We fit out machine shops and small commercial buildings, and most need a step-down supply close to the load. We want our own floor-standing, air-cooled 75 kVA three-phase transformer for indoor electrical rooms.

1. Output of 75 kVA continuously at 60 Hz in 40 °C room air: 480 V three-wire in, 208Y/120 V four-wire out. It must pass a 10 kV impulse test.
2. Site supplies lie anywhere from 440 to 500 V. With the power off, an electrician must be able to bring the no-load output within 2% of nominal.
3. Full-load losses of 2.2 kW at most; the rooms have little ventilation.
4. Our output breakers allow a fault current of 7 kA at most. The unit must survive a fault at its own terminals for 2 s.
5. No larger than 900 mm wide, 600 mm deep and 1,100 mm high, everything included. Mass 330 kg at most.
6. Sound level of 50 dB(A) at most; offices are often next door.
7. Cables: up to 2/0 AWG in and 350 kcmil out, with two on the neutral, plus the earths of both feeders and the earth electrode. Conduits of trade sizes 1-1/2 and 2-1/2 come from either side. Cables are rated 90 °C, so no lug may run hotter. Fitters bend cables into place one at a time, with up to 200 N.
8. Our plinths take four 1/2 inch floor anchors on 680 x 400 mm, set from above. Fork trucks have forks 35 mm thick, 560 mm over the pair.
9. Protection to IP21. One person must be able to remove the wiring cover, of 10 kg at most, without dropping it.
10. Volume is 1,500 a year. Factory cost should stay under USD 1,700.

## Design

**Turns, iron and metal**

At 75 kVA the line currents are 90 A in and 208 A out. A delta primary puts 480 V and 52 A on each phase, and a star secondary puts 120 V and 208 A on each. I choose 4 V a turn: 120 primary turns and 30 secondary turns.

The flux is 4 / (4.44 x 60) = 15.0 mWb. A leg of 90 x 120 mm, 95% steel, then runs at 1.46 T. A quieter core at 1.2 T would need a 146 mm stack. The three-legged core weighs about 166 kg, so that adds 36 kg to a unit of 295 kg and breaks the 330 kg limit before the coils grow. I keep 1.46 T in grain-oriented steel, with mitred joints lapped by 10 mm, and deal with hum at the mounts.

The cost aim settles the conductor. The windings hold about 44 kg of aluminium. Copper of equal resistance would weigh about 89 kg. At roughly USD 10 a kilogram against 3, it costs some USD 750 more, over 40% of the whole target. Aluminium it is.

The secondary is foil, 310 x 0.5 mm. Its mean turn is 547 mm, so each phase loses 208² x 16.4 x 0.045 / 155 = 206 W hot. The primary is 9 x 3.55 mm wire with a mean turn of 723 mm, and loses 52² x 86.8 x 0.045 / 32 = 330 W. Three phases make 1.6 kW. With leads, eddy losses and an estimated 200 W in the iron, I expect 1.9 kW.

**Taps for an uncertain supply**

Seven taps, three turns apart, run from 126 down to 108 turns and suit 504 to 432 V in 12 V steps. The outer layer of the primary holds 21 turns, so all seven taps come out of it, on the front. Each is a loop of the unbroken wire with an eye for an M8 bolt. A bolted jumper per phase picks the tap and closes the delta. A switch would be quicker, but this setting is made once.

**Air between the windings**

The duct between the windings cools them and also sets the fault current. With 10 mm of air and a 1 mm barrier, leakage reactance is 377 x 4π·10⁻⁷ x 30² x 0.638 x 0.0223 / 0.33 = 18 mΩ, or 3.2% of the 0.577 Ω base. With 1.7% resistance, at 85 °C, that makes 3.6%, and 208 / 0.036 = 5.8 kA. Laying the barrier straight on the secondary would save 20 mm a coil, but reactance falls to about 1.7% and the fault current passes 8 kA. The duct stays.

Glass-polyester sticks hold the ducts open and carry the thrust of a fault. Sticks and end blocks touch the windings, so they are of a class 220 grade, which allows a 150 K rise. The cheaper GPO-3 laminate serves for wedges, liners and terminal bar, away from the windings.

**Holding 250 kg without passing on its hum**

Folded steel channels squeeze each yoke through 6 mm liners, with M12 bolts outside the core and glass bands through the windows. Drilled yokes would spare the bands but disturb the flux. Four M10 tie rods draw the upper and lower channels together, and blocks between channels and coils seat both windings. Conical washers keep the rods tight as things settle.

Core and coils, about 250 kg, stand on four chloroprene pads. Each takes 613 N over the 1,600 mm² that lies under the channel's flat, or 0.38 MPa. The hold-down bolts pass through 16 mm holes with rubber snubbers above, so no metal bridges the pads except two flexible earth cables.

**Seven terminals in a row**

All terminals sit 100 mm apart on one insulating bar at the front, where the electrician works. Terminals on top of each coil would need less aluminium, but they put lugs in the hottest air. Here each lug hangs below the bar on a plate 8 mm thick that sheds heat on the way.

A 200 N push on the outer neutral cable puts 187 N on the nearer steel arm. With a 198 mm lever and 220 mm³ at its bolt hole, that is 168 MPa against a yield of 235. But this takes the push at the lug's screw. A hand on the cable 80 mm lower makes it 236 MPa, so the arms need a larger section.

**A case that breathes and stays dry**

Air enters under the front and rear panels, through 0.054 m² between the rails, and rises through 10 mm floor slots. Outlet slots in the lid would let drips fall on the coils. Instead the top of each panel leans inward behind the lid's skirt and carries 39 slots. Both panels together give 0.045 m².

Each panel hangs on two lanced hooks while its screws are out. Two channel rails carry the anchors. The floor's edges fold down into sills 43 mm above the ground, and forks lift there.

**Making 1,500 a year**

This volume doesn't pay for press dies, so sides, panels and floor are turret punched and folded from 1.52 mm sheet, then powder coated. Lid, rails, clamps and arms are laser cut and folded, with holes kept clear of the bends. Bars, wedges, blocks and terminals come from sawn stock. Coils are wound layer over layer on one mandrel. Lugs, clinch nuts, lifting eyes, hole plugs and fasteners are bought.

Assembly starts with the coils. The lower yoke and legs are stacked and clamped, and the coils go down over the legs. Wedges are driven in, the top yoke is laced in a few sheets at a time, and the upper clamps close. Terminals are welded to the leads in a jig, then the whole is varnished and baked. Rails are welded to the floor, and the core is lowered on to its pads by four eyes. Lugs, jumpers and earths follow, then sides, lid and panels.

**Check against the brief**

- Rating and 10 kV impulse: to be tested, with a heat run.
- Output setting: met. Half a 12 V step is 1.4% at worst.
- Losses: met by calculation, 1.9 kW, and about 2.0 kW on the lowest tap, against 2.2. The iron's share is an estimate, so the total is still to be measured.
- Fault current: met by calculation, 5.8 kA, about 6 kA with cold windings. Surviving it for 2 s: to be tested, but not as drawn. A fault to earth would heat the 35 mm² bonding jumper to about 600 °C, so it and its rings must first grow to 50 mm².
- Size: met, 788 x 521 x 980 mm over the screw heads. Mass: met, 295 kg.
- Sound: to be tested.
- Cable sizes, earths and conduits: met, with lugs for 2/0 AWG and 350 kcmil, two ways on the neutral, four for earths, and 50 and 75 mm knockouts in both sides. The 200 N push: met at the lug, but not 80 mm lower on the cable. The arms must be made wider or thicker; several cables at once could also bend an arm.
- Lugs at 90 °C: not met by calculation, and the weakest point. I estimate 87 °C with the winding at 170 °C and 50 °C air around the lug. In proportion, a winding at 190 °C, its limit in a 40 °C room, gives 93 °C. So the terminals must grow before release, but not downwards: the neutral lug ends 305 mm above the floor, just the 12 inches that 350 kcmil cable needs to bend. The terminals' gaps and the load on the arms must be worked out again, and the heat run, corrected to a 40 °C room, must then show no lug above 90 °C. The model still has the terminals at their present size.
- Anchors: met, 18 mm holes under plugged openings. Forks: met, 43 mm high and 633 mm wide.
- IP21: slots are 10 mm wide; drip and probe to be tested. Cover: met, about 8 kg, on hooks.
- Cost: not costed; parts and labour must be priced against the USD 1,700 before release.

One trade-off remains. Varnish and welds make core and coils one body, so a failed coil means exchanging the whole core assembly.

design.py (build123d, millimetres) builds the pieces and their assembly, and ends with product, the parts list, where each made piece names the folder of its shop programs. Its other words: joins: how the copies of a body hold; after: joints that move first; order: each copy with the way it comes from, and how far; yearly: how many are made in a year; spec: the ratings, loads, sizes and flows of such a product; tools: tool points with their payload; harnesses: wires and cables with their ends, holds and runs, cut to length. Part 1 of 2:

FILE: design.py
"""Ventilated dry-type transformer, 75 kVA, 480 V delta to 208Y/120 V. The terminals face +y."""
from collections import namedtuple
from math import cos, radians, sin, sqrt, tan

from build123d import *


UP, DOWN, FRONT, REAR, RIGHT, LEFT = (0, 0, 1), (0, 0, -1), (0, 1, 0), (0, -1, 0), (1, 0, 0), (-1, 0, 0)
BOTH = (1, -1)
STANDING = (Align.CENTER, Align.CENTER, Align.MIN)

# Sheet: thickness and inside bend radius
SKIN, SKIN_R = 1.52, 2
RAIL_T, RAIL_R = 3.42, 4
FRAME, FRAME_R = 4.76, 7
ARM_T, ARM_R = 7.94, 10
BUS, BUS_R, BUS_EDGE = 4.76, 12, 0.8  # bus bar with rounded edges, which spare foil and paper
CORNER_R = 2
CLEAR = {6: 7.5, 8: 9, 10: 11, 12: 13.5}  # hole for each thread
LUG_HOLE = {8: 8.4, 10: 10.5, 12: 13}  # standard lug holes

# Case
WIDTH, DEPTH, HEIGHT = 770, 505, 980
FLANGE = 63
SKIRT, LID_PLAY = 45, 1
SIDE_H = HEIGHT - SKIN - SKIN_R + sqrt(LID_PLAY * (2 * SKIN_R - LID_PLAY))  # the lid's bends rest on the sides
LID_W, LID_D = WIDTH + 2 * (SKIN + LID_PLAY), DEPTH + 8
LID_GAP = 0.25  # between the skirts at a corner
PANEL_W, PANEL_Z, SHOULDER_Z = 750, 46, 855
LEAN, LEAN_Z, LEAN_L, LEAN_W = 35, SHOULDER_Z + 3, 139, WIDTH - 2 * FLANGE - 2
CHEEK_LOW, CHEEK_HIGH, CHEEK_BACK = 10, 56, 8  # the cheeks close the ends of the air outlet, and leave room to unhook the panel
SCREW_X, SCREW_ZS = 353, (115, 445, 775)
HOOK_W, HOOK_L, HOOK_Z = 14, 10, 550  # two lanced tabs on the screw lines: a panel hangs on them while its screws are out
HOOK_RISE, HOOK_LIFT, HOOK_SLOT, HOOK_SLOT_Z = 60, 4, (16, 9), HOOK_Z + 2  # their slant and their slots in the sides
SIDE_SCREW_Y, LID_SCREW_Z = 180, HEIGHT - 24
BOSS_D, BOSS_H = 18, 0.8  # embossed under the lid's screws: the skirts ride on to them
SCREW_D, SCREW_L = 6, 12  # shank
CLINCH_D, CLINCH_H, CLINCH_HOLE, CLINCH_SHANK = 11, 4, 8.7, 0.9  # self-clinching nuts
VENT_L, VENT_W, VENT_PITCH, VENTS, VENT_AT = 60, 10, 16, 39, 102  # outlet slots behind the skirt
KNOCKOUTS = {75: 155, 50: 255}  # for conduit of trade size 2-1/2 and 1-1/2: height
KNOCKOUT_Y, KNOCKOUT_H = 200, 0.8  # cables cross low in the inlet air and rise to their lugs clear of the taps

# Base
RAIL_W, RAIL_H, RAIL_L = 67, 80, 489
RAIL_X = WIDTH / 2 - SKIN
ANCHOR_D, ANCHOR_X, ANCHOR_Y = 18, 340, 200  # for 1/2 in floor anchors
PLUG_D, ACCESS_D = 30, 34  # drill, anchor and socket pass down through floor and rail
FLOOR_W, FLOOR_D, FLOOR_Z = 750, 497, RAIL_H + SKIN
SILL_W, SILL_Z = 30, PANEL_Z - 3  # the floor's edges fold down into channels, which forks meet before the panels
INLET_PITCH, INLETS = (24, 70), (22, 6)
PAD_L, PAD_W, PAD_T, PAD_HOLE, PAD_X = 50, 45, 12, 20, 350  # the hole takes the nut that keeps the mount bolt fast to the rail
SNUBBER_D, SNUBBER_T, SNUBBER_HOLE, SLACK_HOLE = 30, 5, 10.5, 16

# Core: 4 V a turn gives 1.46 T
LEG, STACK, WINDOW_H, LEG_PITCH = 90, 120, 380, 200
CORE_W, CORE_H = 2 * LEG_PITCH + LEG, WINDOW_H + 2 * LEG
LEG_XS = (-LEG_PITCH, 0, LEG_PITCH)
LAP, PACKETS = 10, 15  # the legs' sheets lie high and low by turns, so that every mitre is lapped

# Core frame
CLAMP_W, CLAMP_H, CLAMP_L = 50, 64, 750
BOARD_T = 6  # a liner, a packer or a pair of wedges; the liners carry the clamps' pressure over the core's joints
CLAMP_Y = STACK / 2 + BOARD_T
GAUGE = 29  # from a channel's back to its flange holes
GAUGE_Y = CLAMP_Y + GAUGE
YOKE_BOLT_X, TIE_X, ARM_X, LIFT_X = 262, 305, 360, 220  # the yoke bolts take 15 N m: more would raise the core loss
BAND_W, BAND_T = 25, 2  # glass tape through each window, wound to 3 kN, holds the clamps' middle to the yoke
TIE_L, YOKE_BOLT_L, YOKE_BOLT_HEAD, MOUNT_BOLT_L = 490, 160, (18, 7.5), 50
BEARER_W, BEARER_L, BEARER_T = 50, 220, 8  # packers and wedges are as wide
WEDGE_L, WEDGE_TIP = 340, 1.5  # the first stands on the lower liner; the second is driven from above the sleeve and trimmed
WEDGE_HEAD = WEDGE_TIP + (BOARD_T - 2 * WEDGE_TIP) * WEDGE_L / (2 * WEDGE_L - WINDOW_H)
BLOCK_W, BLOCK_L, BLOCK_H, SLOT_W, SLOT_H = 16, 50, 52, 8, 16
SHIM_W, SHIM_T, SHIM_R, SHIM_Y, SHIM_IN, SHIM_TAIL = 20, 0.46, 1, 50, 30, 14  # earths the laminations once

# Coils
LV_TURNS, HV_TURNS, TAP_TURNS, TAPS, NOMINAL_TAP = 30, 120, 3, 7, 2
LV_VOLTS, HV_VOLTS, LV_AMPS, HV_AMPS, LOW_TAP_AMPS, HZ = 120, 480, 208, 52, 58, 60
WINDING_H, TUBE_H = 340, 370
FOIL_T, MARGIN = 0.5, 15  # the secondary's paper overhangs its foil; aramid edge strips fill the margin and take the blocks' load
WIRE_W, WIRE_T, WRAP = 9, 3.55, 0.3  # the primary's wire, and its aramid wrap on both sides together
FLAT_R, EDGE_R = 6, 23  # the wire's bends, at its middle
TURN_H, LAYER_TURNS, ALL_TURNS = WIRE_W + WRAP, 35, HV_TURNS + NOMINAL_TAP * TAP_TURNS  # to the +5% tap
SLEEVE_T, DUCT, LV_BUILD, BARRIER_T, HV_BUILD = 2, 10, 18, 1, 16
BORE_X, BORE_Y, BORE_R = LEG / 2 + 2, STACK / 2 + BOARD_T, 2
LV_X, LV_Y, LV_R = BORE_X + SLEEVE_T, BORE_Y + SLEEVE_T + DUCT, 10  # inside of the secondary
BARRIER_AT = LV_BUILD + DUCT  # measured from there
HV_AT = BARRIER_AT + BARRIER_T
COIL_Y = LV_Y + HV_AT + HV_BUILD
STICK_W, STICK_WAIST, STICK_END, STICK_X, STICK_PITCH = 8, 5, 2, 32, 42
STICK_LAND, STICK_CROWN = 3, 0.25
BLOCK_Y = LV_Y + LV_BUILD
SLOT_Y = LV_Y + HV_AT + 1 - SLOT_W / 2 - BLOCK_Y  # from the block's middle
TAP_HOLE, TAP_X, TAP_PITCH = 18, 30, TAP_TURNS * TURN_H

# Heights
LOWER_Z = FLOOR_Z + PAD_T
CORE_Z = LOWER_Z + BOARD_T
MID_Z = CORE_Z + CORE_H / 2
COIL_TOP = MID_Z + WINDING_H / 2
UPPER_Z = COIL_TOP + BLOCK_H
LEAD_Z, NEUTRAL_Z = COIL_TOP + 20, COIL_TOP + 35  # undersides of the leads
TAP_Z = COIL_TOP - WINDING_H + ALL_TURNS % LAYER_TURNS * TURN_H  # the outer layer ends below the lugs
BAR_Z = COIL_TOP - 10
RING_Z = BAR_Z - 40

# Connections
BAR_L, BAR_H, BAR_T, BAR_Y = 750, 50, 25, 160
BAR_ROWS = (12, -12)  # two bolts hold each terminal against the torque of its lug's screw
FACE_Y = BAR_Y + BAR_T
ARM_W, ARM_TAIL = 30, 18
TERMINAL_T, WELD_LAND = 8, 7
LEAD_W, LEAD_TURN_UP, LINK_Y = 32, 38, 130
X_XS, H_OFFSET, X0_X = LEG_XS, -LEG_PITCH / 2, 1.5 * LEG_PITCH  # so far apart that no lug can turn into its neighbour
H_XS = [x + H_OFFSET for x in LEG_XS]
Pad = namedtuple("Pad", "width thread z end lead_z")  # one-hole pads, lug M10 and lug M12: the hole's height and its way to the end
H_PAD, X_PAD, X0_PAD = Pad(30, 10, RING_Z - 30, 15, LEAD_Z), Pad(50, 12, RING_Z - 40, 20, LEAD_Z), Pad(50, 12, RING_Z - 70, 20, NEUTRAL_Z)
LINK_FROM, LINK_TO = -LEG_PITCH - LEAD_W / 2, X0_X + LEAD_W / 2
EARTH_X, EARTH_Y = 340, 150  # studs for the bonding jumper and the core strap, on one rail
EARTH_LUG_X, EARTH_LUG_Y, EARTH_WAYS = -296, 165, 4  # for both feeders' earths and the earth electrode, NEC 450.10
JUMPER_L, STRAP_L, BOND_L, SAG_Z = 460, 170, 440, 300  # a jumper reaches every tap of its coil
Lug = namedtuple("Lug", "width height length tang bore thread")
SMALL_LUG, LARGE_LUG = Lug(22, 22, 20, 5, 12, 10), Lug(28, 30, 26, 7, 19, 12)  # to 2/0 AWG and 350 kcmil
Ring = namedtuple("Ring", "width t reach tube barrel")
RING_16, RING_35 = Ring(13, 2, 23.5, 7.5, 11), Ring(16, 2.4, 31, 10.6, 15)  # lug M8

# Standard fasteners by thread
PITCH = {6: 1, 8: 1.25, 10: 1.5, 12: 1.75}
FLANGE_HEAD = {6: (10, 6.6, 14.2, 1.1), 8: (13, 8.1, 18, 1.2), 10: (15, 9.2, 22.3, 1.5), 12: (16, 11.5, 26.6, 1.8)}
NUT = {8: (13, 6.8), 10: (16, 8.4), 12: (18, 10.8)}
WASHERS = {  # outside, bore, thickness
    "Washer": {8: (16, 8.4, 1.6), 10: (20, 10.5, 2), 12: (24, 13, 2.5)},
    "Spring washer": {8: (14.8, 8.8, 2), 10: (18.1, 11.1, 2.2), 12: (21.1, 13.1, 2.5)},  # pressed flat and without the split
    "Pressure washer": {8: (21, 8.4, 4), 10: (25, 10.5, 4), 12: (30, 13, 6)},
    "Conical washer": {8: (18, 8.4, 2), 10: (23, 10.5, 2.5), 12: (29, 13, 3)}}  # drawn pressed flat
CONE_FREE = {8: 2.6, 10: 3.2, 12: 3.95}
LARGE_WASHER = (30, 10.5, 2.5)
EYE_L, EYE_COLLAR, EYE_RING = 17, (25, 6), (45, 25)  # DIN 580 M10
PLUG_HEAD, PLUG_DEEP, PLUG_WALL, PLUG_BARB = (35, 1.5), 10, 1.4, 0.5

# A folded piece: its width along x, its middle line in (y, z), and holes (d, axis, points on its middle plane).
Fold = namedtuple("Fold", "t r width line holes corner", defaults=((), CORNER_R))


def channel(t, r, length, flange, web, holes):
    m = t / 2
    return Fold(t, r, length, [(flange, web - m), (m, web - m), (m, m), (flange, m)], holes)


def mirrored(x, y, z):
    return [(x, y, z), (-x, y, z)]


def corners(x, y, z):
    return mirrored(x, y, z) + mirrored(x, -y, z)


LEAN_Y_TOP, LEAN_Z_TOP = SKIN / 2 + LEAN_L * sin(radians(LEAN)), LEAN_Z + LEAN_L * cos(radians(LEAN))
PANEL = Fold(SKIN, SKIN_R, PANEL_W, [(SKIN / 2, PANEL_Z), (SKIN / 2, LEAN_Z), (LEAN_Y_TOP, LEAN_Z_TOP)],
             [(CLEAR[6], FRONT, [p for z in SCREW_ZS for p in mirrored(SCREW_X, SKIN / 2, z)])], 0)
HOOKS = mirrored(SCREW_X, SKIN / 2, HOOK_Z - HOOK_L / 2)
SLOPE = Pos(0, SKIN / 2, LEAN_Z) * Rot(90 - LEAN, 0, 90)  # x runs up the leaning top, z out of it
LEAN_FLAT, CHEEK_Y, RAKE = LEAN_W - 2 * (SKIN + SKIN_R), (LEAN_W - SKIN) / 2, tan(radians(LEAN))
CHEEKS = Fold(SKIN, SKIN_R, 2 * LEAN_L, [(-CHEEK_Y, CHEEK_HIGH), (-CHEEK_Y, 0), (CHEEK_Y, 0), (CHEEK_Y, CHEEK_HIGH)], corner=0)
CHEEK_EDGE = [(h / RAKE + CHEEK_BACK / sin(radians(LEAN)), h) for h in (CHEEK_LOW, CHEEK_HIGH)] + [(LEAN_L - h * RAKE, h) for h in (CHEEK_HIGH, CHEEK_LOW)]

# A side lies on its outer face, its height along x.
SIDE_Y = (DEPTH - SKIN) / 2
SIDE_NUTS = [Plane((z - SIDE_H / 2, s * SIDE_Y, WIDTH / 2 - SCREW_X), z_dir=(0, -s, 0)) for s in BOTH for z in SCREW_ZS]
BOSSES = [(LID_SCREW_Z - SIDE_H / 2, s * SIDE_SCREW_Y, -BOSS_H) for s in BOTH]
SIDE_NUTS += [Plane(boss, z_dir=UP).offset(SKIN / 2) for boss in BOSSES]
SIDE = Fold(SKIN, SKIN_R, SIDE_H, [(-SIDE_Y, FLANGE), (-SIDE_Y, SKIN / 2), (SIDE_Y, SKIN / 2), (SIDE_Y, FLANGE)],
            [(CLEAR[6], UP, [((RAIL_H - SIDE_H) / 2, k * SIDE_SCREW_Y, SKIN / 2) for k in (-1, 0, 1)]),
             *[(CLINCH_HOLE, nut.z_dir, [nut.origin]) for nut in SIDE_NUTS]], 0)
HOOK_SLOTS = [(HOOK_SLOT_Z - SIDE_H / 2, s * SIDE_Y, WIDTH / 2 - SCREW_X) for s in BOTH]
KNOCKOUT_AT = {d: [(z - SIDE_H / 2, s * KNOCKOUT_Y, 0) for s in BOTH] for d, z in KNOCKOUTS.items()}


def skirted(span, width, holes=()):
    y = (span - SKIN) / 2
    return Fold(SKIN, SKIN_R, width - 2 * (SKIN + SKIN_R), [(y, -SKIRT), (y, -SKIN / 2), (-y, -SKIN / 2), (-y, -SKIRT)], holes, 0)


LID_LONG = skirted(LID_D, LID_W)
LID_CROSS = skirted(LID_W, LID_D, [(CLEAR[6], FRONT, mirrored(SIDE_SCREW_Y, s * (LID_W - SKIN) / 2, LID_SCREW_Z - HEIGHT)) for s in BOTH])
LID_SIDE_L = LID_D - 2 * (SKIN + LID_GAP)

RAIL_NUTS = [(k * SIDE_SCREW_Y, RAIL_T / 2, RAIL_H / 2) for k in (-1, 0, 1)]
RAIL = channel(RAIL_T, RAIL_R, RAIL_L, RAIL_W, RAIL_H, [
    (ANCHOR_D, UP, mirrored(ANCHOR_Y, RAIL_X - ANCHOR_X, RAIL_T / 2)),
    (CLINCH_HOLE, FRONT, RAIL_NUTS),
    *[(d, UP, mirrored(y, RAIL_X - x, RAIL_H - RAIL_T / 2))
      for d, x, y in ((CLEAR[10], PAD_X, GAUGE_Y), (CLEAR[8], EARTH_X, EARTH_Y), (ACCESS_D, ANCHOR_X, ANCHOR_Y))]])

LIP_Y, LIP_Z = (FLOOR_D - SKIN) / 2, SILL_Z + SKIN / 2 - RAIL_H
SILL = [(LIP_Y, SKIN / 2), (LIP_Y, LIP_Z), (FLOOR_D / 2 - SILL_W, LIP_Z)]
FLOOR = Fold(SKIN, SKIN_R, FLOOR_W, [(-y, z) for y, z in SILL[::-1]] + SILL, [
    (CLEAR[10], UP, corners(PAD_X, GAUGE_Y, SKIN / 2) + [(EARTH_LUG_X, EARTH_LUG_Y + s * SMALL_LUG.width, SKIN / 2) for s in BOTH]),
    (CLEAR[8], UP, [(EARTH_X, s * EARTH_Y, SKIN / 2) for s in BOTH]),
    (PLUG_D, UP, corners(ANCHOR_X, ANCHOR_Y, SKIN / 2))], 0)

YOKE_HOLES = (CLEAR[12], FRONT, mirrored(YOKE_BOLT_X, FRAME / 2, CLAMP_H / 2))
LOWER_CLAMP = channel(FRAME, FRAME_R, CLAMP_L, CLAMP_W, CLAMP_H, [
    YOKE_HOLES,
    (CLEAR[10], UP, mirrored(TIE_X, GAUGE, CLAMP_H - FRAME / 2)),
    (CLEAR[8], UP, mirrored(EARTH_X, GAUGE, CLAMP_H - FRAME / 2)),
    (SLACK_HOLE, UP, mirrored(PAD_X, GAUGE, FRAME / 2)),
    (CLEAR[6], UP, mirrored(LEG_PITCH, GAUGE, FRAME / 2))])
UPPER_CLAMP = channel(FRAME, FRAME_R, CLAMP_L, CLAMP_W, CLAMP_H, [
    YOKE_HOLES,
    (CLEAR[10], UP, mirrored(TIE_X, GAUGE, FRAME / 2) + mirrored(LIFT_X, GAUGE, CLAMP_H - FRAME / 2)),
    (CLEAR[8], UP, mirrored(ARM_X, GAUGE, FRAME / 2) + [(0, GAUGE, CLAMP_H - FRAME / 2)])])

ARM_REACH, ARM_DROP = BAR_Y - ARM_T / 2 - GAUGE_Y, UPPER_Z - BAR_Z
ARM = Fold(ARM_T, ARM_R, ARM_W, [(ARM_REACH, -ARM_DROP - BAR_H / 2), (ARM_REACH, -ARM_T / 2), (-ARM_TAIL, -ARM_T / 2)],
           [(CLEAR[8], UP, [(0, 0, -ARM_T / 2)]), (CLEAR[8], FRONT, [(0, ARM_REACH, z - ARM_DROP) for z in BAR_ROWS])])
SHIM = Fold(SHIM_T, SHIM_R, SHIM_W, [(SHIM_Y - GAUGE_Y, -BOARD_T - SHIM_IN), (SHIM_Y - GAUGE_Y, SHIM_T / 2), (SHIM_TAIL, SHIM_T / 2)],
            [(CLEAR[8], UP, [(0, 0, SHIM_T / 2)])])
FOIL_Z, FINISH_REACH = COIL_TOP - WINDING_H + MARGIN, FACE_Y - LV_Y - LV_BUILD - BUS / 2
START_LEAD = Fold(BUS, BUS_R, LEAD_W, [(-BUS / 2, FOIL_Z - NEUTRAL_Z), (-BUS / 2, BUS / 2), (LINK_Y + LEAD_W - WELD_LAND - LV_Y, BUS / 2)])
FINISH_LEAD = Fold(BUS, BUS_R, LEAD_W, [(BUS / 2, FOIL_Z - LEAD_Z), (BUS / 2, BUS / 2), (FINISH_REACH, BUS / 2), (FINISH_REACH, LEAD_TURN_UP)])
NEUTRAL_LEAD = Fold(BUS, BUS_R, LEAD_W, [(LINK_Y + WELD_LAND - FACE_Y, BUS / 2), (-BUS / 2, BUS / 2), (-BUS / 2, LEAD_TURN_UP)])


def folded(fold):
    with BuildPart() as piece:
        with BuildSketch(Plane.YZ):
            with BuildLine(mode=Mode.PRIVATE) as middle:
                FilletPolyline(*fold.line, radius=fold.r + fold.t / 2)
            for side in (Side.LEFT, Side.RIGHT):
                make_face(middle.wire().offset_2d(fold.t / 2, side=side).edges())
        extrude(amount=fold.width / 2, both=True)
        if fold.corner:
            tips = [Vector(s * fold.width / 2, *fold.line[i]) for s in BOTH for i in (0, -1)]
            fillet([piece.edges().sort_by_distance(tip)[0] for tip in tips], fold.corner)
        for d, axis, points in fold.holes:
            with Locations(*[Plane(p, z_dir=axis) for p in points]):
                Cylinder(d / 2, 2 * fold.t, mode=Mode.SUBTRACT)
    return piece.part


def make_lid():
    with BuildPart() as lid:
        add(folded(LID_LONG))
        add(folded(LID_CROSS), rotation=(0, 0, 90))
        straight = SKIRT - SKIN - SKIN_R  # below the corner reliefs the skirts run on and close the corners
        with Locations(*[(0, s * (LID_D - SKIN) / 2, -SKIRT) for s in BOTH]):
            Box(LID_W, SKIN, straight, align=STANDING)
        with Locations((0, 0, -SKIRT)), GridLocations(LID_W - SKIN, LID_SIDE_L - SKIN_R, 2, 2):
            Box(SKIN, SKIN_R, straight, align=STANDING)
    return lid.part


def make_panel():
    with BuildPart() as cheeks:
        with BuildSketch(Plane.XZ):
            Polygon((CHEEK_EDGE[0][0], -SKIN), (CHEEK_EDGE[-1][0], -SKIN), *CHEEK_EDGE[::-1], align=None)
        extrude(amount=LEAN_W, both=True)
        add(folded(CHEEKS), mode=Mode.INTERSECT)
    with BuildPart() as hook:
        with BuildSketch(Plane.YZ), Locations((0, HOOK_L / 2)):
            Circle(SKIN / 2)
            Rectangle(SKIN, HOOK_L, rotation=HOOK_RISE, align=(Align.CENTER, Align.MAX))
        extrude(amount=HOOK_W / 2, both=True)
    with BuildPart() as panel:
        add(folded(PANEL))
        with Locations(*mirrored(PANEL_W / 2, 0, SHOULDER_Z)):  # the leaning top passes between the sides' flanges
            Box(PANEL_W - LEAN_FLAT, 2 * LEAN_L, LEAN_L, align=STANDING, mode=Mode.SUBTRACT)
        add(SLOPE * cheeks.part)
        with BuildSketch(Plane(SLOPE)):
            with Locations((VENT_AT, 0)), GridLocations(0, VENT_PITCH, 1, VENTS):
                SlotOverall(VENT_L, VENT_W)
        extrude(amount=SKIN, both=True, mode=Mode.SUBTRACT)
        with Locations(*HOOKS):
            Box(HOOK_W, SKIN, HOOK_L, mode=Mode.SUBTRACT)
            add(hook.part)
    return panel.part


def make_side():
    with BuildPart() as side:
        add(folded(SIDE))
        with Locations(*[Plane(p, x_dir=UP, z_dir=FRONT) for p in HOOK_SLOTS]):
            Box(*HOOK_SLOT, 2 * SKIN, mode=Mode.SUBTRACT)
        for z, mode in ((0, Mode.ADD), (SKIN, Mode.SUBTRACT)):
            with Locations(*BOSSES), Locations((0, 0, z)):
                Cone(BOSS_D / 2, BOSS_D / 2 + BOSS_H, BOSS_H, align=STANDING, mode=mode)
        with Locations(*BOSSES):
            Hole(CLINCH_HOLE / 2)
        for d, points in KNOCKOUT_AT.items():
            with Locations(*points):
                Cylinder(d / 2, SKIN + KNOCKOUT_H, align=STANDING)
                Cylinder(d / 2, KNOCKOUT_H, align=STANDING, mode=Mode.SUBTRACT)
    return side.part


def make_floor():
    with BuildPart() as floor:
        add(folded(FLOOR))
        with BuildSketch():
            with GridLocations(*INLET_PITCH, *INLETS):
                SlotOverall(VENT_L, VENT_W, rotation=90)
        extrude(amount=SKIN, mode=Mode.SUBTRACT)
    return floor.part


def make_base_rail():
    return folded(RAIL)


def make_lower_clamp():
    return folded(LOWER_CLAMP)


def make_upper_clamp():
    return folded(UPPER_CLAMP)


def make_bar_arm():
    return folded(ARM)


def make_core_earth_strip():
    return folded(SHIM)


def bus_bar(fold):
    with BuildPart() as bar:
        with BuildLine(Plane.YZ) as middle:
            FilletPolyline(*fold.line, radius=fold.r + fold.t / 2)
        with BuildSketch(Plane(middle.line @ 0, x_dir=RIGHT, z_dir=middle.line % 0)):
            RectangleRounded(fold.width, fold.t, BUS_EDGE)
        sweep()
    return bar.part


def make_start_lead():
    return bus_bar(START_LEAD)


def make_finish_lead():
    return bus_bar(FINISH_LEAD)


def make_neutral_lead():
    return bus_bar(NEUTRAL_LEAD)


def flat(length, width, t, d=0, holes=()):
    with BuildPart() as piece:
        with BuildSketch():
            Rectangle(length, width)
            if holes:
                with Locations(*holes):
                    Circle(d / 2, mode=Mode.SUBTRACT)
        extrude(amount=t)
    return piece.part


BAR_HOLES = [(x, y) for x in sorted([-ARM_X, ARM_X, X0_X, *X_XS, *H_XS]) for y in BAR_ROWS]
BEARER_HOLES = [(0, s * GAUGE_Y) for s in BOTH]


def make_terminal_bar():
    return flat(BAR_L, BAR_H, BAR_T, CLEAR[8], BAR_HOLES)


def terminal_sizes(pad):
    """Lower end, upper end and holes (d, y), from the middle of the terminal bar. H and X0 also take a ring."""
    bolts = [*BAR_ROWS] + [RING_Z - BAR_Z] * (pad is not X_PAD)
    return (pad.z - pad.end - BAR_Z, pad.lead_z + LEAD_TURN_UP + WELD_LAND - BAR_Z,
            [(CLEAR[8], y) for y in bolts] + [(LUG_HOLE[pad.thread], pad.z - BAR_Z)])


def terminal(pad):
    low, high, holes = terminal_sizes(pad)
    with BuildPart() as plate:
        with BuildSketch():
            with Locations((0, (low + high) / 2)):
                Rectangle(pad.width, high - low)
            for d, y in holes:
                with Locations((0, y)):
                    Circle(d / 2, mode=Mode.SUBTRACT)
        extrude(amount=TERMINAL_T)
    return plate.part


def make_h_terminal():
    return terminal(H_PAD)


def make_x_terminal():
    return terminal(X_PAD)


def make_neutral_terminal():
    return terminal(X0_PAD)


def make_neutral_link():
    return flat(LINK_TO - LINK_FROM, LEAD_W, BUS)


def make_yoke_bearer():
    return flat(BEARER_W, BEARER_L, BEARER_T, SCREW_D, BEARER_HOLES)


def make_yoke_packer():
    return flat(BEARER_W, STACK, BOARD_T)


def make_bore_wedge():
    y = WEDGE_L / 2
    with BuildPart() as wedge:
        with BuildSketch(Plane.YZ):
            Polygon((-y, 0), (y, 0), (y, WEDGE_HEAD), (-y, WEDGE_TIP), align=None)
        extrude(amount=BEARER_W / 2, both=True)
    return wedge.part


def make_clamp_liner():
    return flat(CORE_W, LEG, BOARD_T)


def make_vibration_pad():
    return flat(PAD_L, PAD_W, PAD_T, PAD_HOLE, [(0, 0)])


def make_snubber():
    return make_washer(SNUBBER_D, SNUBBER_HOLE, SNUBBER_T)


def laminations(sheet):
    """sheet(s) is the outline in a packet whose legs lie s high."""
    with BuildPart() as stack:  # the laps change every two sheets, drawn as thicker packets
        for k in range(PACKETS):
            with BuildSketch(Plane.XZ.offset(k * STACK / PACKETS - STACK / 2)):
                Polygon(*sheet((-1) ** k * LAP / 2), align=None)
            extrude(amount=STACK / PACKETS)
    return stack.part


def yoke_sheet(s):
    x, notch = CORE_W / 2 + s, LEG / 2 - s
    return (-x, 0), (x, 0), (x - LEG, LEG), (notch, LEG), (0, LEG - notch), (-notch, LEG), (LEG - x, LEG)


def make_bottom_yoke():
    return laminations(yoke_sheet)


def make_top_yoke():
    with BuildPart() as yoke:
        add(laminations(lambda s: yoke_sheet(-s)), rotation=(0, 180, 0))
        with Locations((0, SHIM_Y, -SHIM_IN)):  # the earth strip is clamped between two sheets, drawn as a pocket
            Box(SHIM_W, SHIM_T, SHIM_IN, align=STANDING, mode=Mode.SUBTRACT)
    return yoke.part


def make_outer_leg():
    x = LEG / 2
    return laminations(lambda s: [(-x, s - WINDOW_H / 2), (x, s - CORE_H / 2), (x, s + CORE_H / 2), (-x, s + WINDOW_H / 2)])


def make_centre_leg():
    x, z = LEG / 2, WINDOW_H / 2
    return laminations(lambda s: [(-x, s - z), (0, s - z - x), (x, s - z), (x, s + z), (0, s + z + x), (-x, s + z)])


def make_yoke_band():
    x, y = CLAMP_Y + CLAMP_W, UPPER_Z - MID_Z - WINDOW_H / 2  # the clamps' near tips, from the yoke's window edge
    with BuildPart() as band:
        with BuildSketch():
            inside = Polygon((CLAMP_Y, 0), (x, y), (x, y + CLAMP_H), (-x, y + CLAMP_H), (-x, y), (-CLAMP_Y, 0), align=None)
            offset(amount=BAND_T)
            add(inside, mode=Mode.SUBTRACT)
        extrude(amount=BAND_W / 2, both=True)
    return band.part


def wound(inside, build, height, x=LV_X, y=LV_Y, r=LV_R):
    """A rounded rectangular tube that begins `inside` out from the former x, y, r."""
    with BuildPart() as tube:
        with BuildSketch():
            for out, mode in ((inside + build, Mode.ADD), (inside, Mode.SUBTRACT)):
                RectangleRounded(2 * (x + out), 2 * (y + out), r + out, mode=mode)
        extrude(amount=height / 2, both=True)
    return tube.part


def make_coil_sleeve():
    return wound(0, SLEEVE_T, TUBE_H, BORE_X, BORE_Y, BORE_R)


def make_secondary_winding():
    return wound(0, LV_BUILD, WINDING_H)  # foil, paper and edge strips as one body


def make_barrier():
    return wound(BARRIER_AT, BARRIER_T, TUBE_H)


COIL_CORNERS = [Pos(s * (LV_X - LV_R), LV_Y - LV_R) * Rot(0, 0, -45 * s) * Pos(0, LV_R) for s in BOTH]  # y runs out through the build
TAP_FEET = [Pos(TAP_X * (-1) ** k, COIL_Y, TAP_Z - MID_Z - k * TAP_PITCH) for k in range(TAPS)]


def start_wire():
    """The wire's own end, in its wrap: it rises from the first turn within the first layer and crosses high over the others."""
    root = COIL_CORNERS[1] * Pos(0, HV_AT + (WIRE_T + WRAP) / 2, WINDING_H / 2)
    (x, y, z), high, back = root.position, LEAD_Z - MID_Z + WIRE_T / 2, FACE_Y - WIRE_T / 2
    with BuildPart() as wire:
        with BuildLine():
            FilletPolyline((x, y, z), (x, y, high), (H_OFFSET, y + x - H_OFFSET, high), (H_OFFSET, back, high),
                           (H_OFFSET, back, LEAD_Z - MID_Z + LEAD_TURN_UP), radius=(FLAT_R, EDGE_R, FLAT_R))
        with BuildSketch(Plane(root)):
            Rectangle(WIRE_W, WIRE_T)
        sweep()
    return wire.part


def tap_loop():
    """The unbroken wire is drawn out of its turn and bent round a pin as it is wound: an eye for a lug M8."""
    with BuildPart() as loop:
        with BuildSketch() as outline:
            Rectangle(2 * WIRE_T, TAP_HOLE, align=(Align.CENTER, Align.MIN))
            Rectangle(5 * WIRE_T, WIRE_T, align=(Align.CENTER, Align.MAX))
            with Locations((0, TAP_HOLE)):
                Circle(LUG_HOLE[8] / 2 + WIRE_T)
                Circle(LUG_HOLE[8] / 2, mode=Mode.SUBTRACT)
            fillet(outline.vertices().filter_by(lambda v: round(abs(v.X), 2) == WIRE_T), WIRE_T)
        extrude(amount=-WIRE_W)
    return loop.part


def make_primary_winding():
    with BuildPart() as winding:
        add(wound(HV_AT, HV_BUILD, WINDING_H))  # three full layers and a short one as one body
        add(start_wire())
        with Locations(*TAP_FEET):
            add(tap_loop())
    return winding.part


DOGBONE = [(s * x, s * y) for s in BOTH for x, y in (
    (STICK_LAND / 2, -DUCT / 2), (STICK_W / 2, STICK_CROWN - DUCT / 2), (STICK_W / 2, STICK_END - DUCT / 2), (STICK_WAIST / 2, -STICK_END),
    (STICK_WAIST / 2, STICK_END), (STICK_W / 2, DUCT / 2 - STICK_END), (STICK_W / 2, DUCT / 2 - STICK_CROWN), (STICK_LAND / 2, DUCT / 2))]


def make_duct_stick():
    with BuildPart() as stick:
        with BuildSketch():
            Polygon(*DOGBONE, align=None)
        extrude(amount=WINDING_H / 2, both=True)
    return stick.part


def make_coil_block():
    with BuildPart() as block:
        Box(BLOCK_W, BLOCK_L, BLOCK_H, align=STANDING)
        with Locations((0, SLOT_Y, 0)):  # straddles the barrier and bears on both windings
            Box(BLOCK_W, SLOT_W, SLOT_H, align=STANDING, mode=Mode.SUBTRACT)
    return block.part


def make_lug(lug, ways=1):
    """Set-screw lug: the tang lies on z = 0, the cables come from +x."""
    start = lug.thread + 5
    with BuildPart() as body:
        Box(2 * start, ways * lug.width, lug.tang, align=STANDING)
        with GridLocations(0, 2 * lug.width, 1, max(ways // 2, 1)):
            Hole(LUG_HOLE[lug.thread] / 2)
        with Locations((start + lug.length / 2, 0, 0)), GridLocations(0, lug.width, 1, ways):
            Box(lug.length, lug.width, lug.height, align=STANDING)
            Cylinder(0.4 * lug.bore, lug.height + 3, align=STANDING)  # its screw, one with the body
            with Locations((0, 0, lug.tang + lug.bore / 2 - 2)):
                Cylinder(lug.bore / 2, lug.length, rotation=(0, 90, 0), mode=Mode.SUBTRACT)
        with BuildSketch(Plane.XY.offset(lug.height + 3)):
            with Locations((start + lug.length / 2, 0)), GridLocations(0, lug.width, 1, ways):
                RegularPolygon(lug.bore / 4, 6)
        extrude(amount=-5, mode=Mode.SUBTRACT)
    return body.part


def make_ring(ring):
    with BuildPart() as body:
        with BuildSketch():
            Circle(ring.width / 2)
            Rectangle(ring.reach - ring.barrel, ring.tube + 2, align=(Align.MIN, Align.CENTER))
            Circle(LUG_HOLE[8] / 2, mode=Mode.SUBTRACT)
        extrude(amount=ring.t)
        with Locations(Plane((ring.reach, 0, ring.tube / 2), z_dir=LEFT)):
            Cylinder(ring.tube / 2, ring.barrel, align=STANDING)  # barrel and strands as one
    return body.part


def hexagon(flats, height):
    with BuildPart() as head:
        with BuildSketch():
            RegularPolygon(flats / 2, 6, major_radius=False)
        extrude(amount=height)
        Cone(0.475 * flats + 1.7 * height, 0.475 * flats, height, align=STANDING, mode=Mode.INTERSECT)
    return head.part


def make_rod(d, length):
    with BuildPart() as rod:
        with BuildSketch():
            Circle(d / 2)
        extrude(amount=-length)
        chamfer(rod.edges().sort_by(Axis.Z)[0], 0.6)
    return rod.part


def make_flange_bolt(d, length):
    flats, height, flange, edge = FLANGE_HEAD[d]
    with BuildPart() as bolt:
        add([hexagon(flats, height), make_rod(d, length)])
        Cylinder(flange / 2, edge, align=STANDING)
        with Locations((0, 0, edge)):
            Cone(flange / 2, 0.49 * flats, 0.22 * (flange - flats), align=STANDING)
    return bolt.part


def make_yoke_bolt():
    with BuildPart() as bolt:
        add([hexagon(*YOKE_BOLT_HEAD), make_rod(12, YOKE_BOLT_L)])
    return bolt.part


def make_lifting_eye():
    (collar, height), (outside, inside) = EYE_COLLAR, EYE_RING
    with BuildPart() as eye:
        add(make_rod(10, EYE_L))
        Cylinder(collar / 2, height, align=STANDING)
        with Locations((0, 0, (outside + 1) / 2)):
            Torus((outside + inside) / 4, (outside - inside) / 4, rotation=(90, 0, 0))
    return eye.part


def make_hole_plug():
    (head, tall), r = PLUG_HEAD, PLUG_D / 2
    with BuildPart() as plug:
        with BuildSketch(Plane.XZ):
            Polygon((r, 0), (r - PLUG_WALL, 0), (r - PLUG_WALL, -PLUG_DEEP), (r - PLUG_BARB, -PLUG_DEEP),
                    (r + PLUG_BARB, -SKIN - PLUG_BARB), (r, -SKIN), align=None)
        revolve(axis=Axis.Z)
        with PolarLocations(r, 6):
            Box(r, 2 * PLUG_WALL, 2 * PLUG_DEEP, mode=Mode.SUBTRACT)
        Cylinder(head / 2, tall, align=STANDING)
    return plug.part


def make_nut(d, insert=0):
    flats, height = NUT[d]
    with BuildPart() as nut:
        add(hexagon(flats, height))
        Cylinder(0.45 * flats, height + insert, align=STANDING)
        Hole(d / 2)
    return nut.part


def make_clinch_nut():
    with BuildPart() as nut:
        Cylinder(CLINCH_D / 2, CLINCH_H, align=STANDING)
        Cylinder(CLINCH_HOLE / 2, 2 * CLINCH_SHANK)
        Hole(SCREW_D / 2)
    return nut.part


def make_washer(outside, bore, t):
    with BuildPart() as washer:
        Cylinder(outside / 2, t, align=STANDING)
        Hole(bore / 2)
    return washer.part


def seat(at, normal, x_dir=None):
    return Plane(at, x_dir=x_dir, z_dir=normal).location


HALVES = [Rot(0, 0, 0), Rot(0, 0, 180)]
RAIL_SEAT, SIDE_SEAT = Pos(RAIL_X, 0, 0) * Rot(0, 0, 90), seat((WIDTH / 2, 0, SIDE_H / 2), LEFT, UP)
CLINCHED = [(f"Base rail-{n}", half * RAIL_SEAT * seat(at, FRONT) * Pos(0, 0, RAIL_T / 2)) for n, half in enumerate(HALVES, 1) for at in RAIL_NUTS]
CLINCHED += [(f"Side-{n}", half * SIDE_SEAT * nut.offset(SKIN / 2).location) for n, half in enumerate(HALVES, 1) for nut in SIDE_NUTS]
WEDGES = [half * seat((0, y, 0), way, RIGHT) * Pos(0, (WINDOW_H - WEDGE_L) / 2) for y, way in ((STACK / 2, FRONT), (BORE_Y, REAR)) for half in HALVES]
BANDS = [Pos(s * LEG_PITCH / 2, 0, MID_Z) * seat((0, 0, end * WINDOW_H / 2), (end, 0, 0), FRONT) for end in (-1, 1) for s in BOTH]
COILS = [Pos(x, 0, MID_Z) for x in LEG_XS]
INNER_STICKS = [half * Pos(s * STICK_X, LV_Y - DUCT / 2) for half in HALVES for s in BOTH]
MAIN_STICKS = [half * Pos(s * STICK_X, LV_Y + LV_BUILD + DUCT / 2) for half in HALVES for s in BOTH]
MAIN_STICKS += [half * Pos(LV_X + LV_BUILD + DUCT / 2, (k - 1.5) * STICK_PITCH) * Rot(0, 0, 90) for half in HALVES for k in range(4)]
MAIN_STICKS += [half * corner * Pos(0, LV_BUILD + DUCT / 2) for half in HALVES for corner in COIL_CORNERS]  # these take the winding's tension
BLOCKS = [coil * end * half * Pos(s * STICK_X, BLOCK_Y, WINDING_H / 2)
          for end in (Rot(0, 180, 0), Rot(0, 0, 0)) for coil in COILS for half in HALVES for s in BOTH]
MOUNTS = [Pos(p) for p in corners(PAD_X, GAUGE_Y, 0)]

# From +x the terminals are X0, X1, H3, X2, H1, X3, H2, and all windings run the same way round.
# The tap of the X1 coil goes to H1, and so on: that closes the delta, and the secondary lags by 30 degrees.
JUMPERS = [(coil, (coil - 1) % 3, -1 if coil else 1) for coil in range(3)]  # coil, H terminal, way along x
TAP_RINGS = [COILS[coil] * TAP_FEET[NOMINAL_TAP] * seat((0, TAP_HOLE, 0), UP, (6 * way, 1, 0)) for coil, h, way in JUMPERS]
H_RINGS = [seat((H_XS[h], FACE_Y, RING_Z), REAR, (-way, 0, -1)) for coil, h, way in JUMPERS]
STRAP_RINGS = [seat((EARTH_X, -GAUGE_Y, LOWER_Z + CLAMP_H), UP, (-1, -1, 0)), seat((EARTH_X, -EARTH_Y, FLOOR_Z), UP, LEFT)]
BOND_RINGS = [seat((X0_X, FACE_Y, RING_Z), REAR, (1, 0, -1)), seat((EARTH_X, EARTH_Y, FLOOR_Z), UP, LEFT)]
H_LUGS = [seat((x, FACE_Y + TERMINAL_T, H_PAD.z), FRONT, DOWN) for x in H_XS]
X_LUGS = [seat((x, FACE_Y + TERMINAL_T, X_PAD.z), FRONT, DOWN) for x in X_XS]
X0_LUG = seat((X0_X, FACE_Y + TERMINAL_T, X0_PAD.z), FRONT, DOWN)
EARTH_LUG = Pos(EARTH_LUG_X, EARTH_LUG_Y, FLOOR_Z)

SCREWS = {
    "bearers": [seat((sx * LEG_PITCH, sy * GAUGE_Y, LOWER_Z + FRAME), UP) for sy in BOTH for sx in BOTH],
    "sides": [half * seat((WIDTH / 2, y, z), RIGHT) for half in HALVES for y, _, z in RAIL_NUTS],
    "panels": [half * seat((x, -DEPTH / 2 - SKIN, z), REAR) for half in HALVES for x in (SCREW_X, -SCREW_X) for z in SCREW_ZS],
    "lid": [half * seat((LID_W / 2, s * SIDE_SCREW_Y, LID_SCREW_Z), RIGHT) for half in HALVES for s in BOTH]}

# Bolted joints. Each has its washers and a nut at the far side of its grip.
# Current joints go together with joint compound, at 8, 20 and 40 N m; conical washers follow the aluminium as it heats and settles.
Bolted = namedtuple("Bolted", "job d length head tail washers bolt")
LOCKED, SPRUNG = ("Washer", "Spring washer"), ("Pressure washer", "Conical washer")


def bolted(job, d, length, seats, above, below, washers=LOCKED, bolt="Bolt M{}x{}"):
    return [Bolted(job, d, length, at * Pos(0, 0, above), at * Pos(0, 0, -below) * Rot(180, 0, 0), washers, bolt.format(d, length)) for at in seats]


def pair(x, y, z, normal):
    return [seat(p, normal) for p in mirrored(x, y, z)]


YOKE_GRIP, TIE_END = CLAMP_Y + FRAME, MID_Z + TIE_L / 2 - UPPER_Z
EYES = [seat((x, y, z), UP, (x, y, 0)) for x, y, z in corners(LIFT_X, GAUGE_Y, UPPER_Z + CLAMP_H)]  # each ring lies in its sling's plane
UNDER_PADS = [mount * seat((0, 0, RAIL_H), DOWN) for mount in MOUNTS]
BOLTED = [
    *bolted("right mounts", 10, MOUNT_BOLT_L, UNDER_PADS[::2], RAIL_T, SKIN, (), "Mount bolt"),
    *bolted("left mounts", 10, MOUNT_BOLT_L, UNDER_PADS[1::2], RAIL_T, SKIN, (), "Mount bolt"),
    *bolted("front eyes", 10, EYE_L, EYES[:2], 0, FRAME, ("Washer",), "Lifting eye"),
    *bolted("rear eyes", 10, EYE_L, EYES[2:], 0, FRAME, ("Washer",), "Lifting eye"),
    *bolted("bottom yoke", 12, YOKE_BOLT_L, pair(YOKE_BOLT_X, 0, LOWER_Z + CLAMP_H / 2, FRONT), YOKE_GRIP, YOKE_GRIP),
    *bolted("top yoke", 12, YOKE_BOLT_L, pair(YOKE_BOLT_X, 0, UPPER_Z + CLAMP_H / 2, FRONT), YOKE_GRIP, YOKE_GRIP),
    *bolted("front tie feet", 10, TIE_END, pair(TIE_X, GAUGE_Y, LOWER_Z + CLAMP_H, UP), 0, FRAME, bolt=""),
    *bolted("rear tie feet", 10, TIE_END, pair(TIE_X, -GAUGE_Y, LOWER_Z + CLAMP_H, UP), 0, FRAME, bolt=""),
    *bolted("front tie tops", 10, TIE_END, pair(TIE_X, GAUGE_Y, UPPER_Z, DOWN), 0, FRAME, SPRUNG, bolt=""),
    *bolted("rear tie tops", 10, TIE_END, pair(TIE_X, -GAUGE_Y, UPPER_Z, DOWN), 0, FRAME, SPRUNG, bolt=""),
    *bolted("core earth", 8, 20, [Pos(0, GAUGE_Y, UPPER_Z + CLAMP_H)], SHIM_T, FRAME),
    *bolted("arms", 8, 25, pair(ARM_X, GAUGE_Y, UPPER_Z, DOWN), ARM_T, FRAME),
    *bolted("bar", 8, 50, [at for z in BAR_ROWS for at in pair(ARM_X, BAR_Y, BAR_Z + z, FRONT)], BAR_T, ARM_T),
    *bolted("terminals", 8, 50, [seat((x, FACE_Y, BAR_Z + z), FRONT) for x in (*H_XS, *X_XS, X0_X) for z in BAR_ROWS], TERMINAL_T, BAR_T),
    *bolted("lugs", 10, 30, H_LUGS, SMALL_LUG.tang, TERMINAL_T, SPRUNG),
    *bolted("lugs", 12, 40, X_LUGS + [X0_LUG], LARGE_LUG.tang, TERMINAL_T, SPRUNG),
    *bolted("earth lug", 10, 30, [EARTH_LUG * Pos(0, s * SMALL_LUG.width) for s in BOTH], SMALL_LUG.tang, SKIN, SPRUNG),
    *bolted("tap rings", 8, 30, TAP_RINGS, RING_16.t, WIRE_W, SPRUNG),
    *bolted("terminal rings", 8, 30, H_RINGS, RING_16.t, TERMINAL_T, SPRUNG),
    *bolted("terminal rings", 8, 30, BOND_RINGS[:1], RING_35.t, TERMINAL_T, SPRUNG),
    *bolted("clamp ring", 8, 20, STRAP_RINGS[:1], RING_35.t, FRAME),
    *bolted("floor rings", 8, 25, STRAP_RINGS[1:] + BOND_RINGS[1:], RING_35.t, SKIN + RAIL_T)]


def copies(piece, places):
    return [place * piece for place in places]


def heads(bolt):
    return [b.head for b in BOLTED if b.bolt == bolt]


def bolts(d, length):
    return copies(make_flange_bolt(d, length), heads(f"Bolt M{d}x{length}"))


def on_washers(b, count=None):
    return b.tail * Pos(0, 0, sum(WASHERS[kind][b.d][2] for kind in b.washers[:count]))


def washers(kind, d):
    return copies(make_washer(*WASHERS[kind][d]), [on_washers(b, b.washers.index(kind)) for b in BOLTED if b.d == d and kind in b.washers])


def nuts(d):
    return copies(make_nut(d), [on_washers(b) for b in BOLTED if b.d == d])


def twice(piece, *places):
    return copies(piece, [half * place for place in places for half in HALVES])


def on_mounts(piece, z, normal=UP):
    return copies(piece, [mount * seat((0, 0, z), normal) for mount in MOUNTS])

if __name__ == "__main__":
    assembly = Compound(children=[
        Pos(0, 0, RAIL_H) * make_floor(),  # Floor-1
        *twice(make_base_rail(), RAIL_SEAT),  # Base rail
        *copies(make_hole_plug(), [Pos(p) for p in corners(ANCHOR_X, ANCHOR_Y, FLOOR_Z)]),  # Hole plug
        *twice(make_side(), SIDE_SEAT),  # Side
        *copies(make_clinch_nut(), [at for _, at in CLINCHED]),  # Clinch nut
        *twice(make_panel(), Pos(0, -DEPTH / 2 - SKIN, 0)),  # Panel
        Pos(0, 0, HEIGHT) * make_lid(),  # Lid-1
        *copies(make_flange_bolt(SCREW_D, SCREW_L), sum(SCREWS.values(), [])),  # Flange screw
        *on_mounts(make_vibration_pad(), FLOOR_Z),  # Vibration pad
        *copies(make_flange_bolt(10, MOUNT_BOLT_L), heads("Mount bolt")),  # Mount bolt
        *on_mounts(make_snubber(), LOWER_Z + FRAME),  # Snubber
        *on_mounts(make_washer(*LARGE_WASHER), LOWER_Z + FRAME + SNUBBER_T),  # Large washer
        *on_mounts(make_nut(10, insert=3), LOWER_Z + FRAME + SNUBBER_T + LARGE_WASHER[2]),  # Lock nut
        Pos(0, 0, CORE_Z) * make_bottom_yoke(),  # Bottom yoke-1
        *twice(make_outer_leg(), Pos(LEG_PITCH, 0, MID_Z)),  # Outer leg
        Pos(0, 0, MID_Z) * make_centre_leg(),  # Centre leg-1
        Pos(0, 0, CORE_Z + CORE_H) * make_top_yoke(),  # Top yoke-1
        *twice(make_clamp_liner(), *[seat((0, STACK / 2, MID_Z - s * (WINDOW_H + LEG) / 2), FRONT, RIGHT) for s in BOTH]),  # Clamp liner
        *twice(make_lower_clamp(), Pos(0, CLAMP_Y, LOWER_Z)),  # Lower clamp
        *twice(make_upper_clamp(), Pos(0, CLAMP_Y, UPPER_Z)),  # Upper clamp
        *copies(make_yoke_band(), BANDS),  # Yoke band
        *copies(make_lifting_eye(), heads("Lifting eye")),  # Lifting eye
        *twice(make_yoke_bearer(), Pos(LEG_PITCH, 0, LOWER_Z - BEARER_T)),  # Yoke bearer
        *twice(make_yoke_packer(), Pos(LEG_PITCH, 0, LOWER_Z)),  # Yoke packer
        *twice(make_rod(10, TIE_L), *pair(TIE_X, GAUGE_Y, MID_Z + TIE_L / 2, UP)),  # Tie rod
        Pos(0, GAUGE_Y, UPPER_Z + CLAMP_H) * make_core_earth_strip(),  # Core earth strip-1
        *copies(make_coil_sleeve(), COILS),  # Coil sleeve
        *copies(make_secondary_winding(), COILS),  # Secondary winding
        *copies(make_barrier(), COILS),  # Barrier
        *copies(make_primary_winding(), COILS),  # Primary winding
        *copies(make_duct_stick(), [coil * at for coil in COILS for at in INNER_STICKS + MAIN_STICKS]),  # Duct stick
        *copies(make_coil_block(), BLOCKS),  # Coil block
        *copies(make_bore_wedge(), [coil * at for at in WEDGES for coil in COILS]),  # Bore wedge
        *copies(make_start_lead(), [Pos(x, LV_Y, NEUTRAL_Z) for x in X_XS]),  # Start lead
        *copies(make_finish_lead(), [Pos(x, LV_Y + LV_BUILD, LEAD_Z) for x in X_XS]),  # Finish lead
        *copies(make_bar_arm(), pair(ARM_X, GAUGE_Y, UPPER_Z, UP)),  # Bar arm
        seat((0, BAR_Y, BAR_Z), FRONT, RIGHT) * make_terminal_bar(),  # Terminal bar-1
        *copies(make_h_terminal(), [seat((x, FACE_Y, BAR_Z), FRONT, LEFT) for x in H_XS]),  # H terminal
        *copies(make_x_terminal(), [seat((x, FACE_Y, BAR_Z), FRONT, LEFT) for x in X_XS]),  # X terminal
        seat((X0_X, FACE_Y, BAR_Z), FRONT, LEFT) * make_neutral_terminal(),  # Neutral terminal-1
        Pos(X0_X, FACE_Y, NEUTRAL_Z) * make_neutral_lead(),  # Neutral lead-1
        Pos((LINK_FROM + LINK_TO) / 2, LINK_Y + LEAD_W / 2, NEUTRAL_Z + BUS) * make_neutral_link(),  # Neutral link-1
        *copies(make_lug(SMALL_LUG), H_LUGS),  # Primary lug
        *copies(make_lug(LARGE_LUG), X_LUGS),  # Secondary lug
        X0_LUG * make_lug(LARGE_LUG, ways=2),  # Neutral lug-1
        EARTH_LUG * make_lug(SMALL_LUG, EARTH_WAYS),  # Earth lug-1
        *copies(make_ring(RING_16), TAP_RINGS + H_RINGS),  # Ring terminal
        *copies(make_ring(RING_35), BOND_RINGS + STRAP_RINGS),  # Bond ring terminal
        *copies(make_yoke_bolt(), heads("Bolt M12x160")),  # Bolt M12x160
        *bolts(12, 40),  # Bolt M12x40
        *bolts(10, 30),  # Bolt M10x30
        *bolts(8, 50),  # Bolt M8x50
        *bolts(8, 30),  # Bolt M8x30
        *bolts(8, 25),  # Bolt M8x25
        *bolts(8, 20),  # Bolt M8x20
        *washers("Washer", 8),  # Washer M8
        *washers("Washer", 10),  # Washer M10
        *washers("Washer", 12),  # Washer M12
        *washers("Spring washer", 8),  # Spring washer M8
        *washers("Spring washer", 10),  # Spring washer M10
        *washers("Spring washer", 12),  # Spring washer M12
        *washers("Pressure washer", 8),  # Pressure washer M8
        *washers("Pressure washer", 10),  # Pressure washer M10
        *washers("Pressure washer", 12),  # Pressure washer M12
        *washers("Conical washer", 8),  # Conical washer M8
        *washers("Conical washer", 10),  # Conical washer M10
        *washers("Conical washer", 12),  # Conical washer M12
        *nuts(8),  # Nut M8
        *nuts(10),  # Nut M10
        *nuts(12),  # Nut M12
    ])


def named(piece, count, first=1):
    return [f"{piece}-{first + k}" for k in range(count)]


def put(names, way, travel, side=None):
    """A step of assembly; with a side, the parts are brought in sideways before they go along their way."""
    names = [names] if isinstance(names, str) else names
    if side:
        return {"put": names, "path": [Vector(way) * travel, Vector(side) * 150]}
    return {"put": names, "from": way, "travel": travel}


def put_opposite(piece, way, travel, first=1):
    return [put(name, Vector(way) * s, travel) for name, s in zip(named(piece, 2, first), BOTH)]


def wind_on(name):
    return {"put": [name], "in_place": "wound"}


def drive(job):
    screws = [(name, at) for name, seats in SCREWS.items() for at in seats]
    return [put(f"Flange screw-{k}", Plane(at).z_dir, SCREW_L + 2) for k, (name, at) in enumerate(screws, 1) if name == job]


def clinch(sheet):
    return [put(f"Clinch nut-{k}", Plane(at).z_dir, CLINCH_H) for k, (name, at) in enumerate(CLINCHED, 1) if name == sheet]


def fasten(job, bolt_side=None, nut_side=None):
    """The steps of a bolted job: like parts go in together."""
    steps = {}
    for k, b in enumerate(BOLTED, 1):
        if b.job == job:
            way = Plane(b.head).z_dir
            like = [other for other in BOLTED[:k] if other.d == b.d]
            proud = b.length - (b.head.position - b.tail.position).length
            parts = [(b.bolt, sum(other.bolt == b.bolt for other in like), way, b.length + 1, bolt_side)] if b.bolt else []
            parts += [(f"{kind} M{b.d}", sum(kind in (*other.washers, "Nut") for other in like), -way, proud + 1, nut_side) for kind in (*b.washers, "Nut")]
            for piece, number, *move in parts:
                steps.setdefault(piece, put([], *move))["put"].append(f"{piece}-{number}")
    return list(steps.values())


def sticks_of(n):
    count = len(INNER_STICKS + MAIN_STICKS)
    sticks = named("Duct stick", count, (n - 1) * count + 1)
    return sticks[:len(INNER_STICKS)], sticks[len(INNER_STICKS):]


def hang(panel, out):
    """A panel ducks under the lid's skirt and drops on to its hooks."""
    return {"put": [panel], "path": [Vector(UP) * HOOK_LIFT, Vector(out) * (CHEEK_BACK + 1), Vector(DOWN) * SKIRT, Vector(out) * 150]}


def build_coil(n):
    """One layer over the other on one mandrel."""
    inner, main = sticks_of(n)
    # The leads are welded to the foil's free ends, off the coil, and wound in cold like the sticks
    return {"group": f"coil {n}", "steps": [
        {"put": [f"Coil sleeve-{n}"]}, put(inner, DOWN, TUBE_H), wind_on(f"Secondary winding-{n}"),
        put(f"Start lead-{n}", UP, TUBE_H), put(f"Finish lead-{n}", FRONT, 50), put(main, DOWN, TUBE_H), wind_on(f"Barrier-{n}"),
        wind_on(f"Primary winding-{n}")]}


def coil_joins(n):
    inner, main = sticks_of(n)
    sleeve, low, barrier, high = (f"{piece}-{n}" for piece in ("Coil sleeve", "Secondary winding", "Barrier", "Primary winding"))
    leg = ("Outer leg-2", "Centre leg-1", "Outer leg-1")[n - 1]
    blocks = named("Coil block", 4, 4 * n - 3) + named("Coil block", 4, 4 * n + 9)
    wedges = named("Bore wedge", 12)[n - 1::3]
    glued = [(inner, [sleeve, low]), (main, [low, barrier]), ([barrier], [high]), (blocks, [low, high]), ([leg], ["Bottom yoke-1", "Top yoke-1"]),
             (wedges[:2], [leg]), *[([driven], [laid, sleeve]) for laid, driven in zip(wedges, wedges[2:])]]
    welded = [([f"Start lead-{n}"], [low, "Neutral link-1"]), ([f"Finish lead-{n}"], [low, f"X terminal-{n}"]),
              ([high], [f"H terminal-{n}"])]  # TIG laps
    return [[a, b, how] for how, rows in (("glue", glued), ("weld", welded)) for these, those in rows for a in these for b in those]


def cable(name, wire, amps, length, points, *ends):
    """One conductor between two crimped rings; an end is (what it is bolted to, its ring, the ring's seat and size)."""
    return {"name": name,
            "ends": {key: {"on": on, "drawn": drawn, "by": "ring M8", "out": Plane(at).x_dir,
                           "at": (at * Pos(ring.reach, 0, ring.tube / 2)).position} for key, (on, drawn, at, ring) in zip("ab", ends)},
            "runs": [["a", length, *points, "b"]], "wires": [[name, "a.1", "b.1", wire, amps]]}


def jumper(coil, h, way):
    x = (LEG_XS[coil] + TAP_X + H_XS[h]) / 2
    sag = (x, BAR_Y if coil else BAR_Y + 15, SAG_Z)  # between the taps and the field cables
    return cable(f"Jumper H{3 - coil}", "16 mm2 black silicone 600 V", LOW_TAP_AMPS, JUMPER_L, [sag],
                 (f"Primary winding-{coil + 1}", f"Ring terminal-{coil + 1}", TAP_RINGS[coil], RING_16),
                 (f"H terminal-{h + 1}", f"Ring terminal-{coil + 4}", H_RINGS[coil], RING_16))


def made(material, finish, *names):
    return {name: {"folder": name.lower().replace(" ", "_"), "material": material, "finish": finish} for name in names}


def bought_bolt(d, length, thread=None, kind="hex"):
    return {"bought": f"{kind} flange bolt M{d} x {length}, class 8.8, zinc plated, DIN 6921", "material": "steel, class 8.8", "finish": "zinc steel",
            "threads": [{"male": True, "d": d, "pitch": PITCH[d], "from": [0, 0, thread - length if thread else -2 * PITCH[d]], "to": [0, 0, -length]}]}


def bought_lug(size):
    return {"bought": f"set-screw cable lug AL9CU, {size}", "material": "aluminium 6061-T6", "finish": "tin"}


GREY = "#8a979b paint"
product = {
    "name": "Ventilated dry-type transformer, 75 kVA",
    "yearly": 1500,
    "pieces": {
        **made("steel DC01", GREY, "Lid", "Panel", "Side", "Floor"),
        **made("structural steel S355", GREY, "Base rail"),
        **made("structural steel S355", "dark grey paint", "Lower clamp", "Upper clamp"),
        **made("mild steel S235", "dark grey paint", "Bar arm", "Yoke bearer"),
        **made("grain-oriented electrical steel", "#3c4044 varnish", "Bottom yoke", "Top yoke", "Outer leg", "Centre leg"),
        **made("aluminium winding", "#e2cf96 varnish", "Secondary winding", "Primary winding"),
        **made("insulation winding", "#d2ac62 plastic", "Coil sleeve", "Barrier"),
        **made("insulation winding", "#e8e2cc plastic", "Yoke band"),
        **made("pultruded GRP", "#e8e2cc plastic", "Duct stick", "Coil block"),  # class 220 glass-polyester, as they touch the windings
        **made("GPO-3 laminate", "#b5352a plastic", "Terminal bar", "Clamp liner", "Bore wedge", "Yoke packer"),
        **made("aluminium 1350", "aluminium", "Start lead", "Finish lead", "Neutral link", "Neutral lead"),
        **made("aluminium 6101-T6", "tin", "H terminal", "X terminal", "Neutral terminal"),
        **made("copper ETP", "tin", "Core earth strip"),
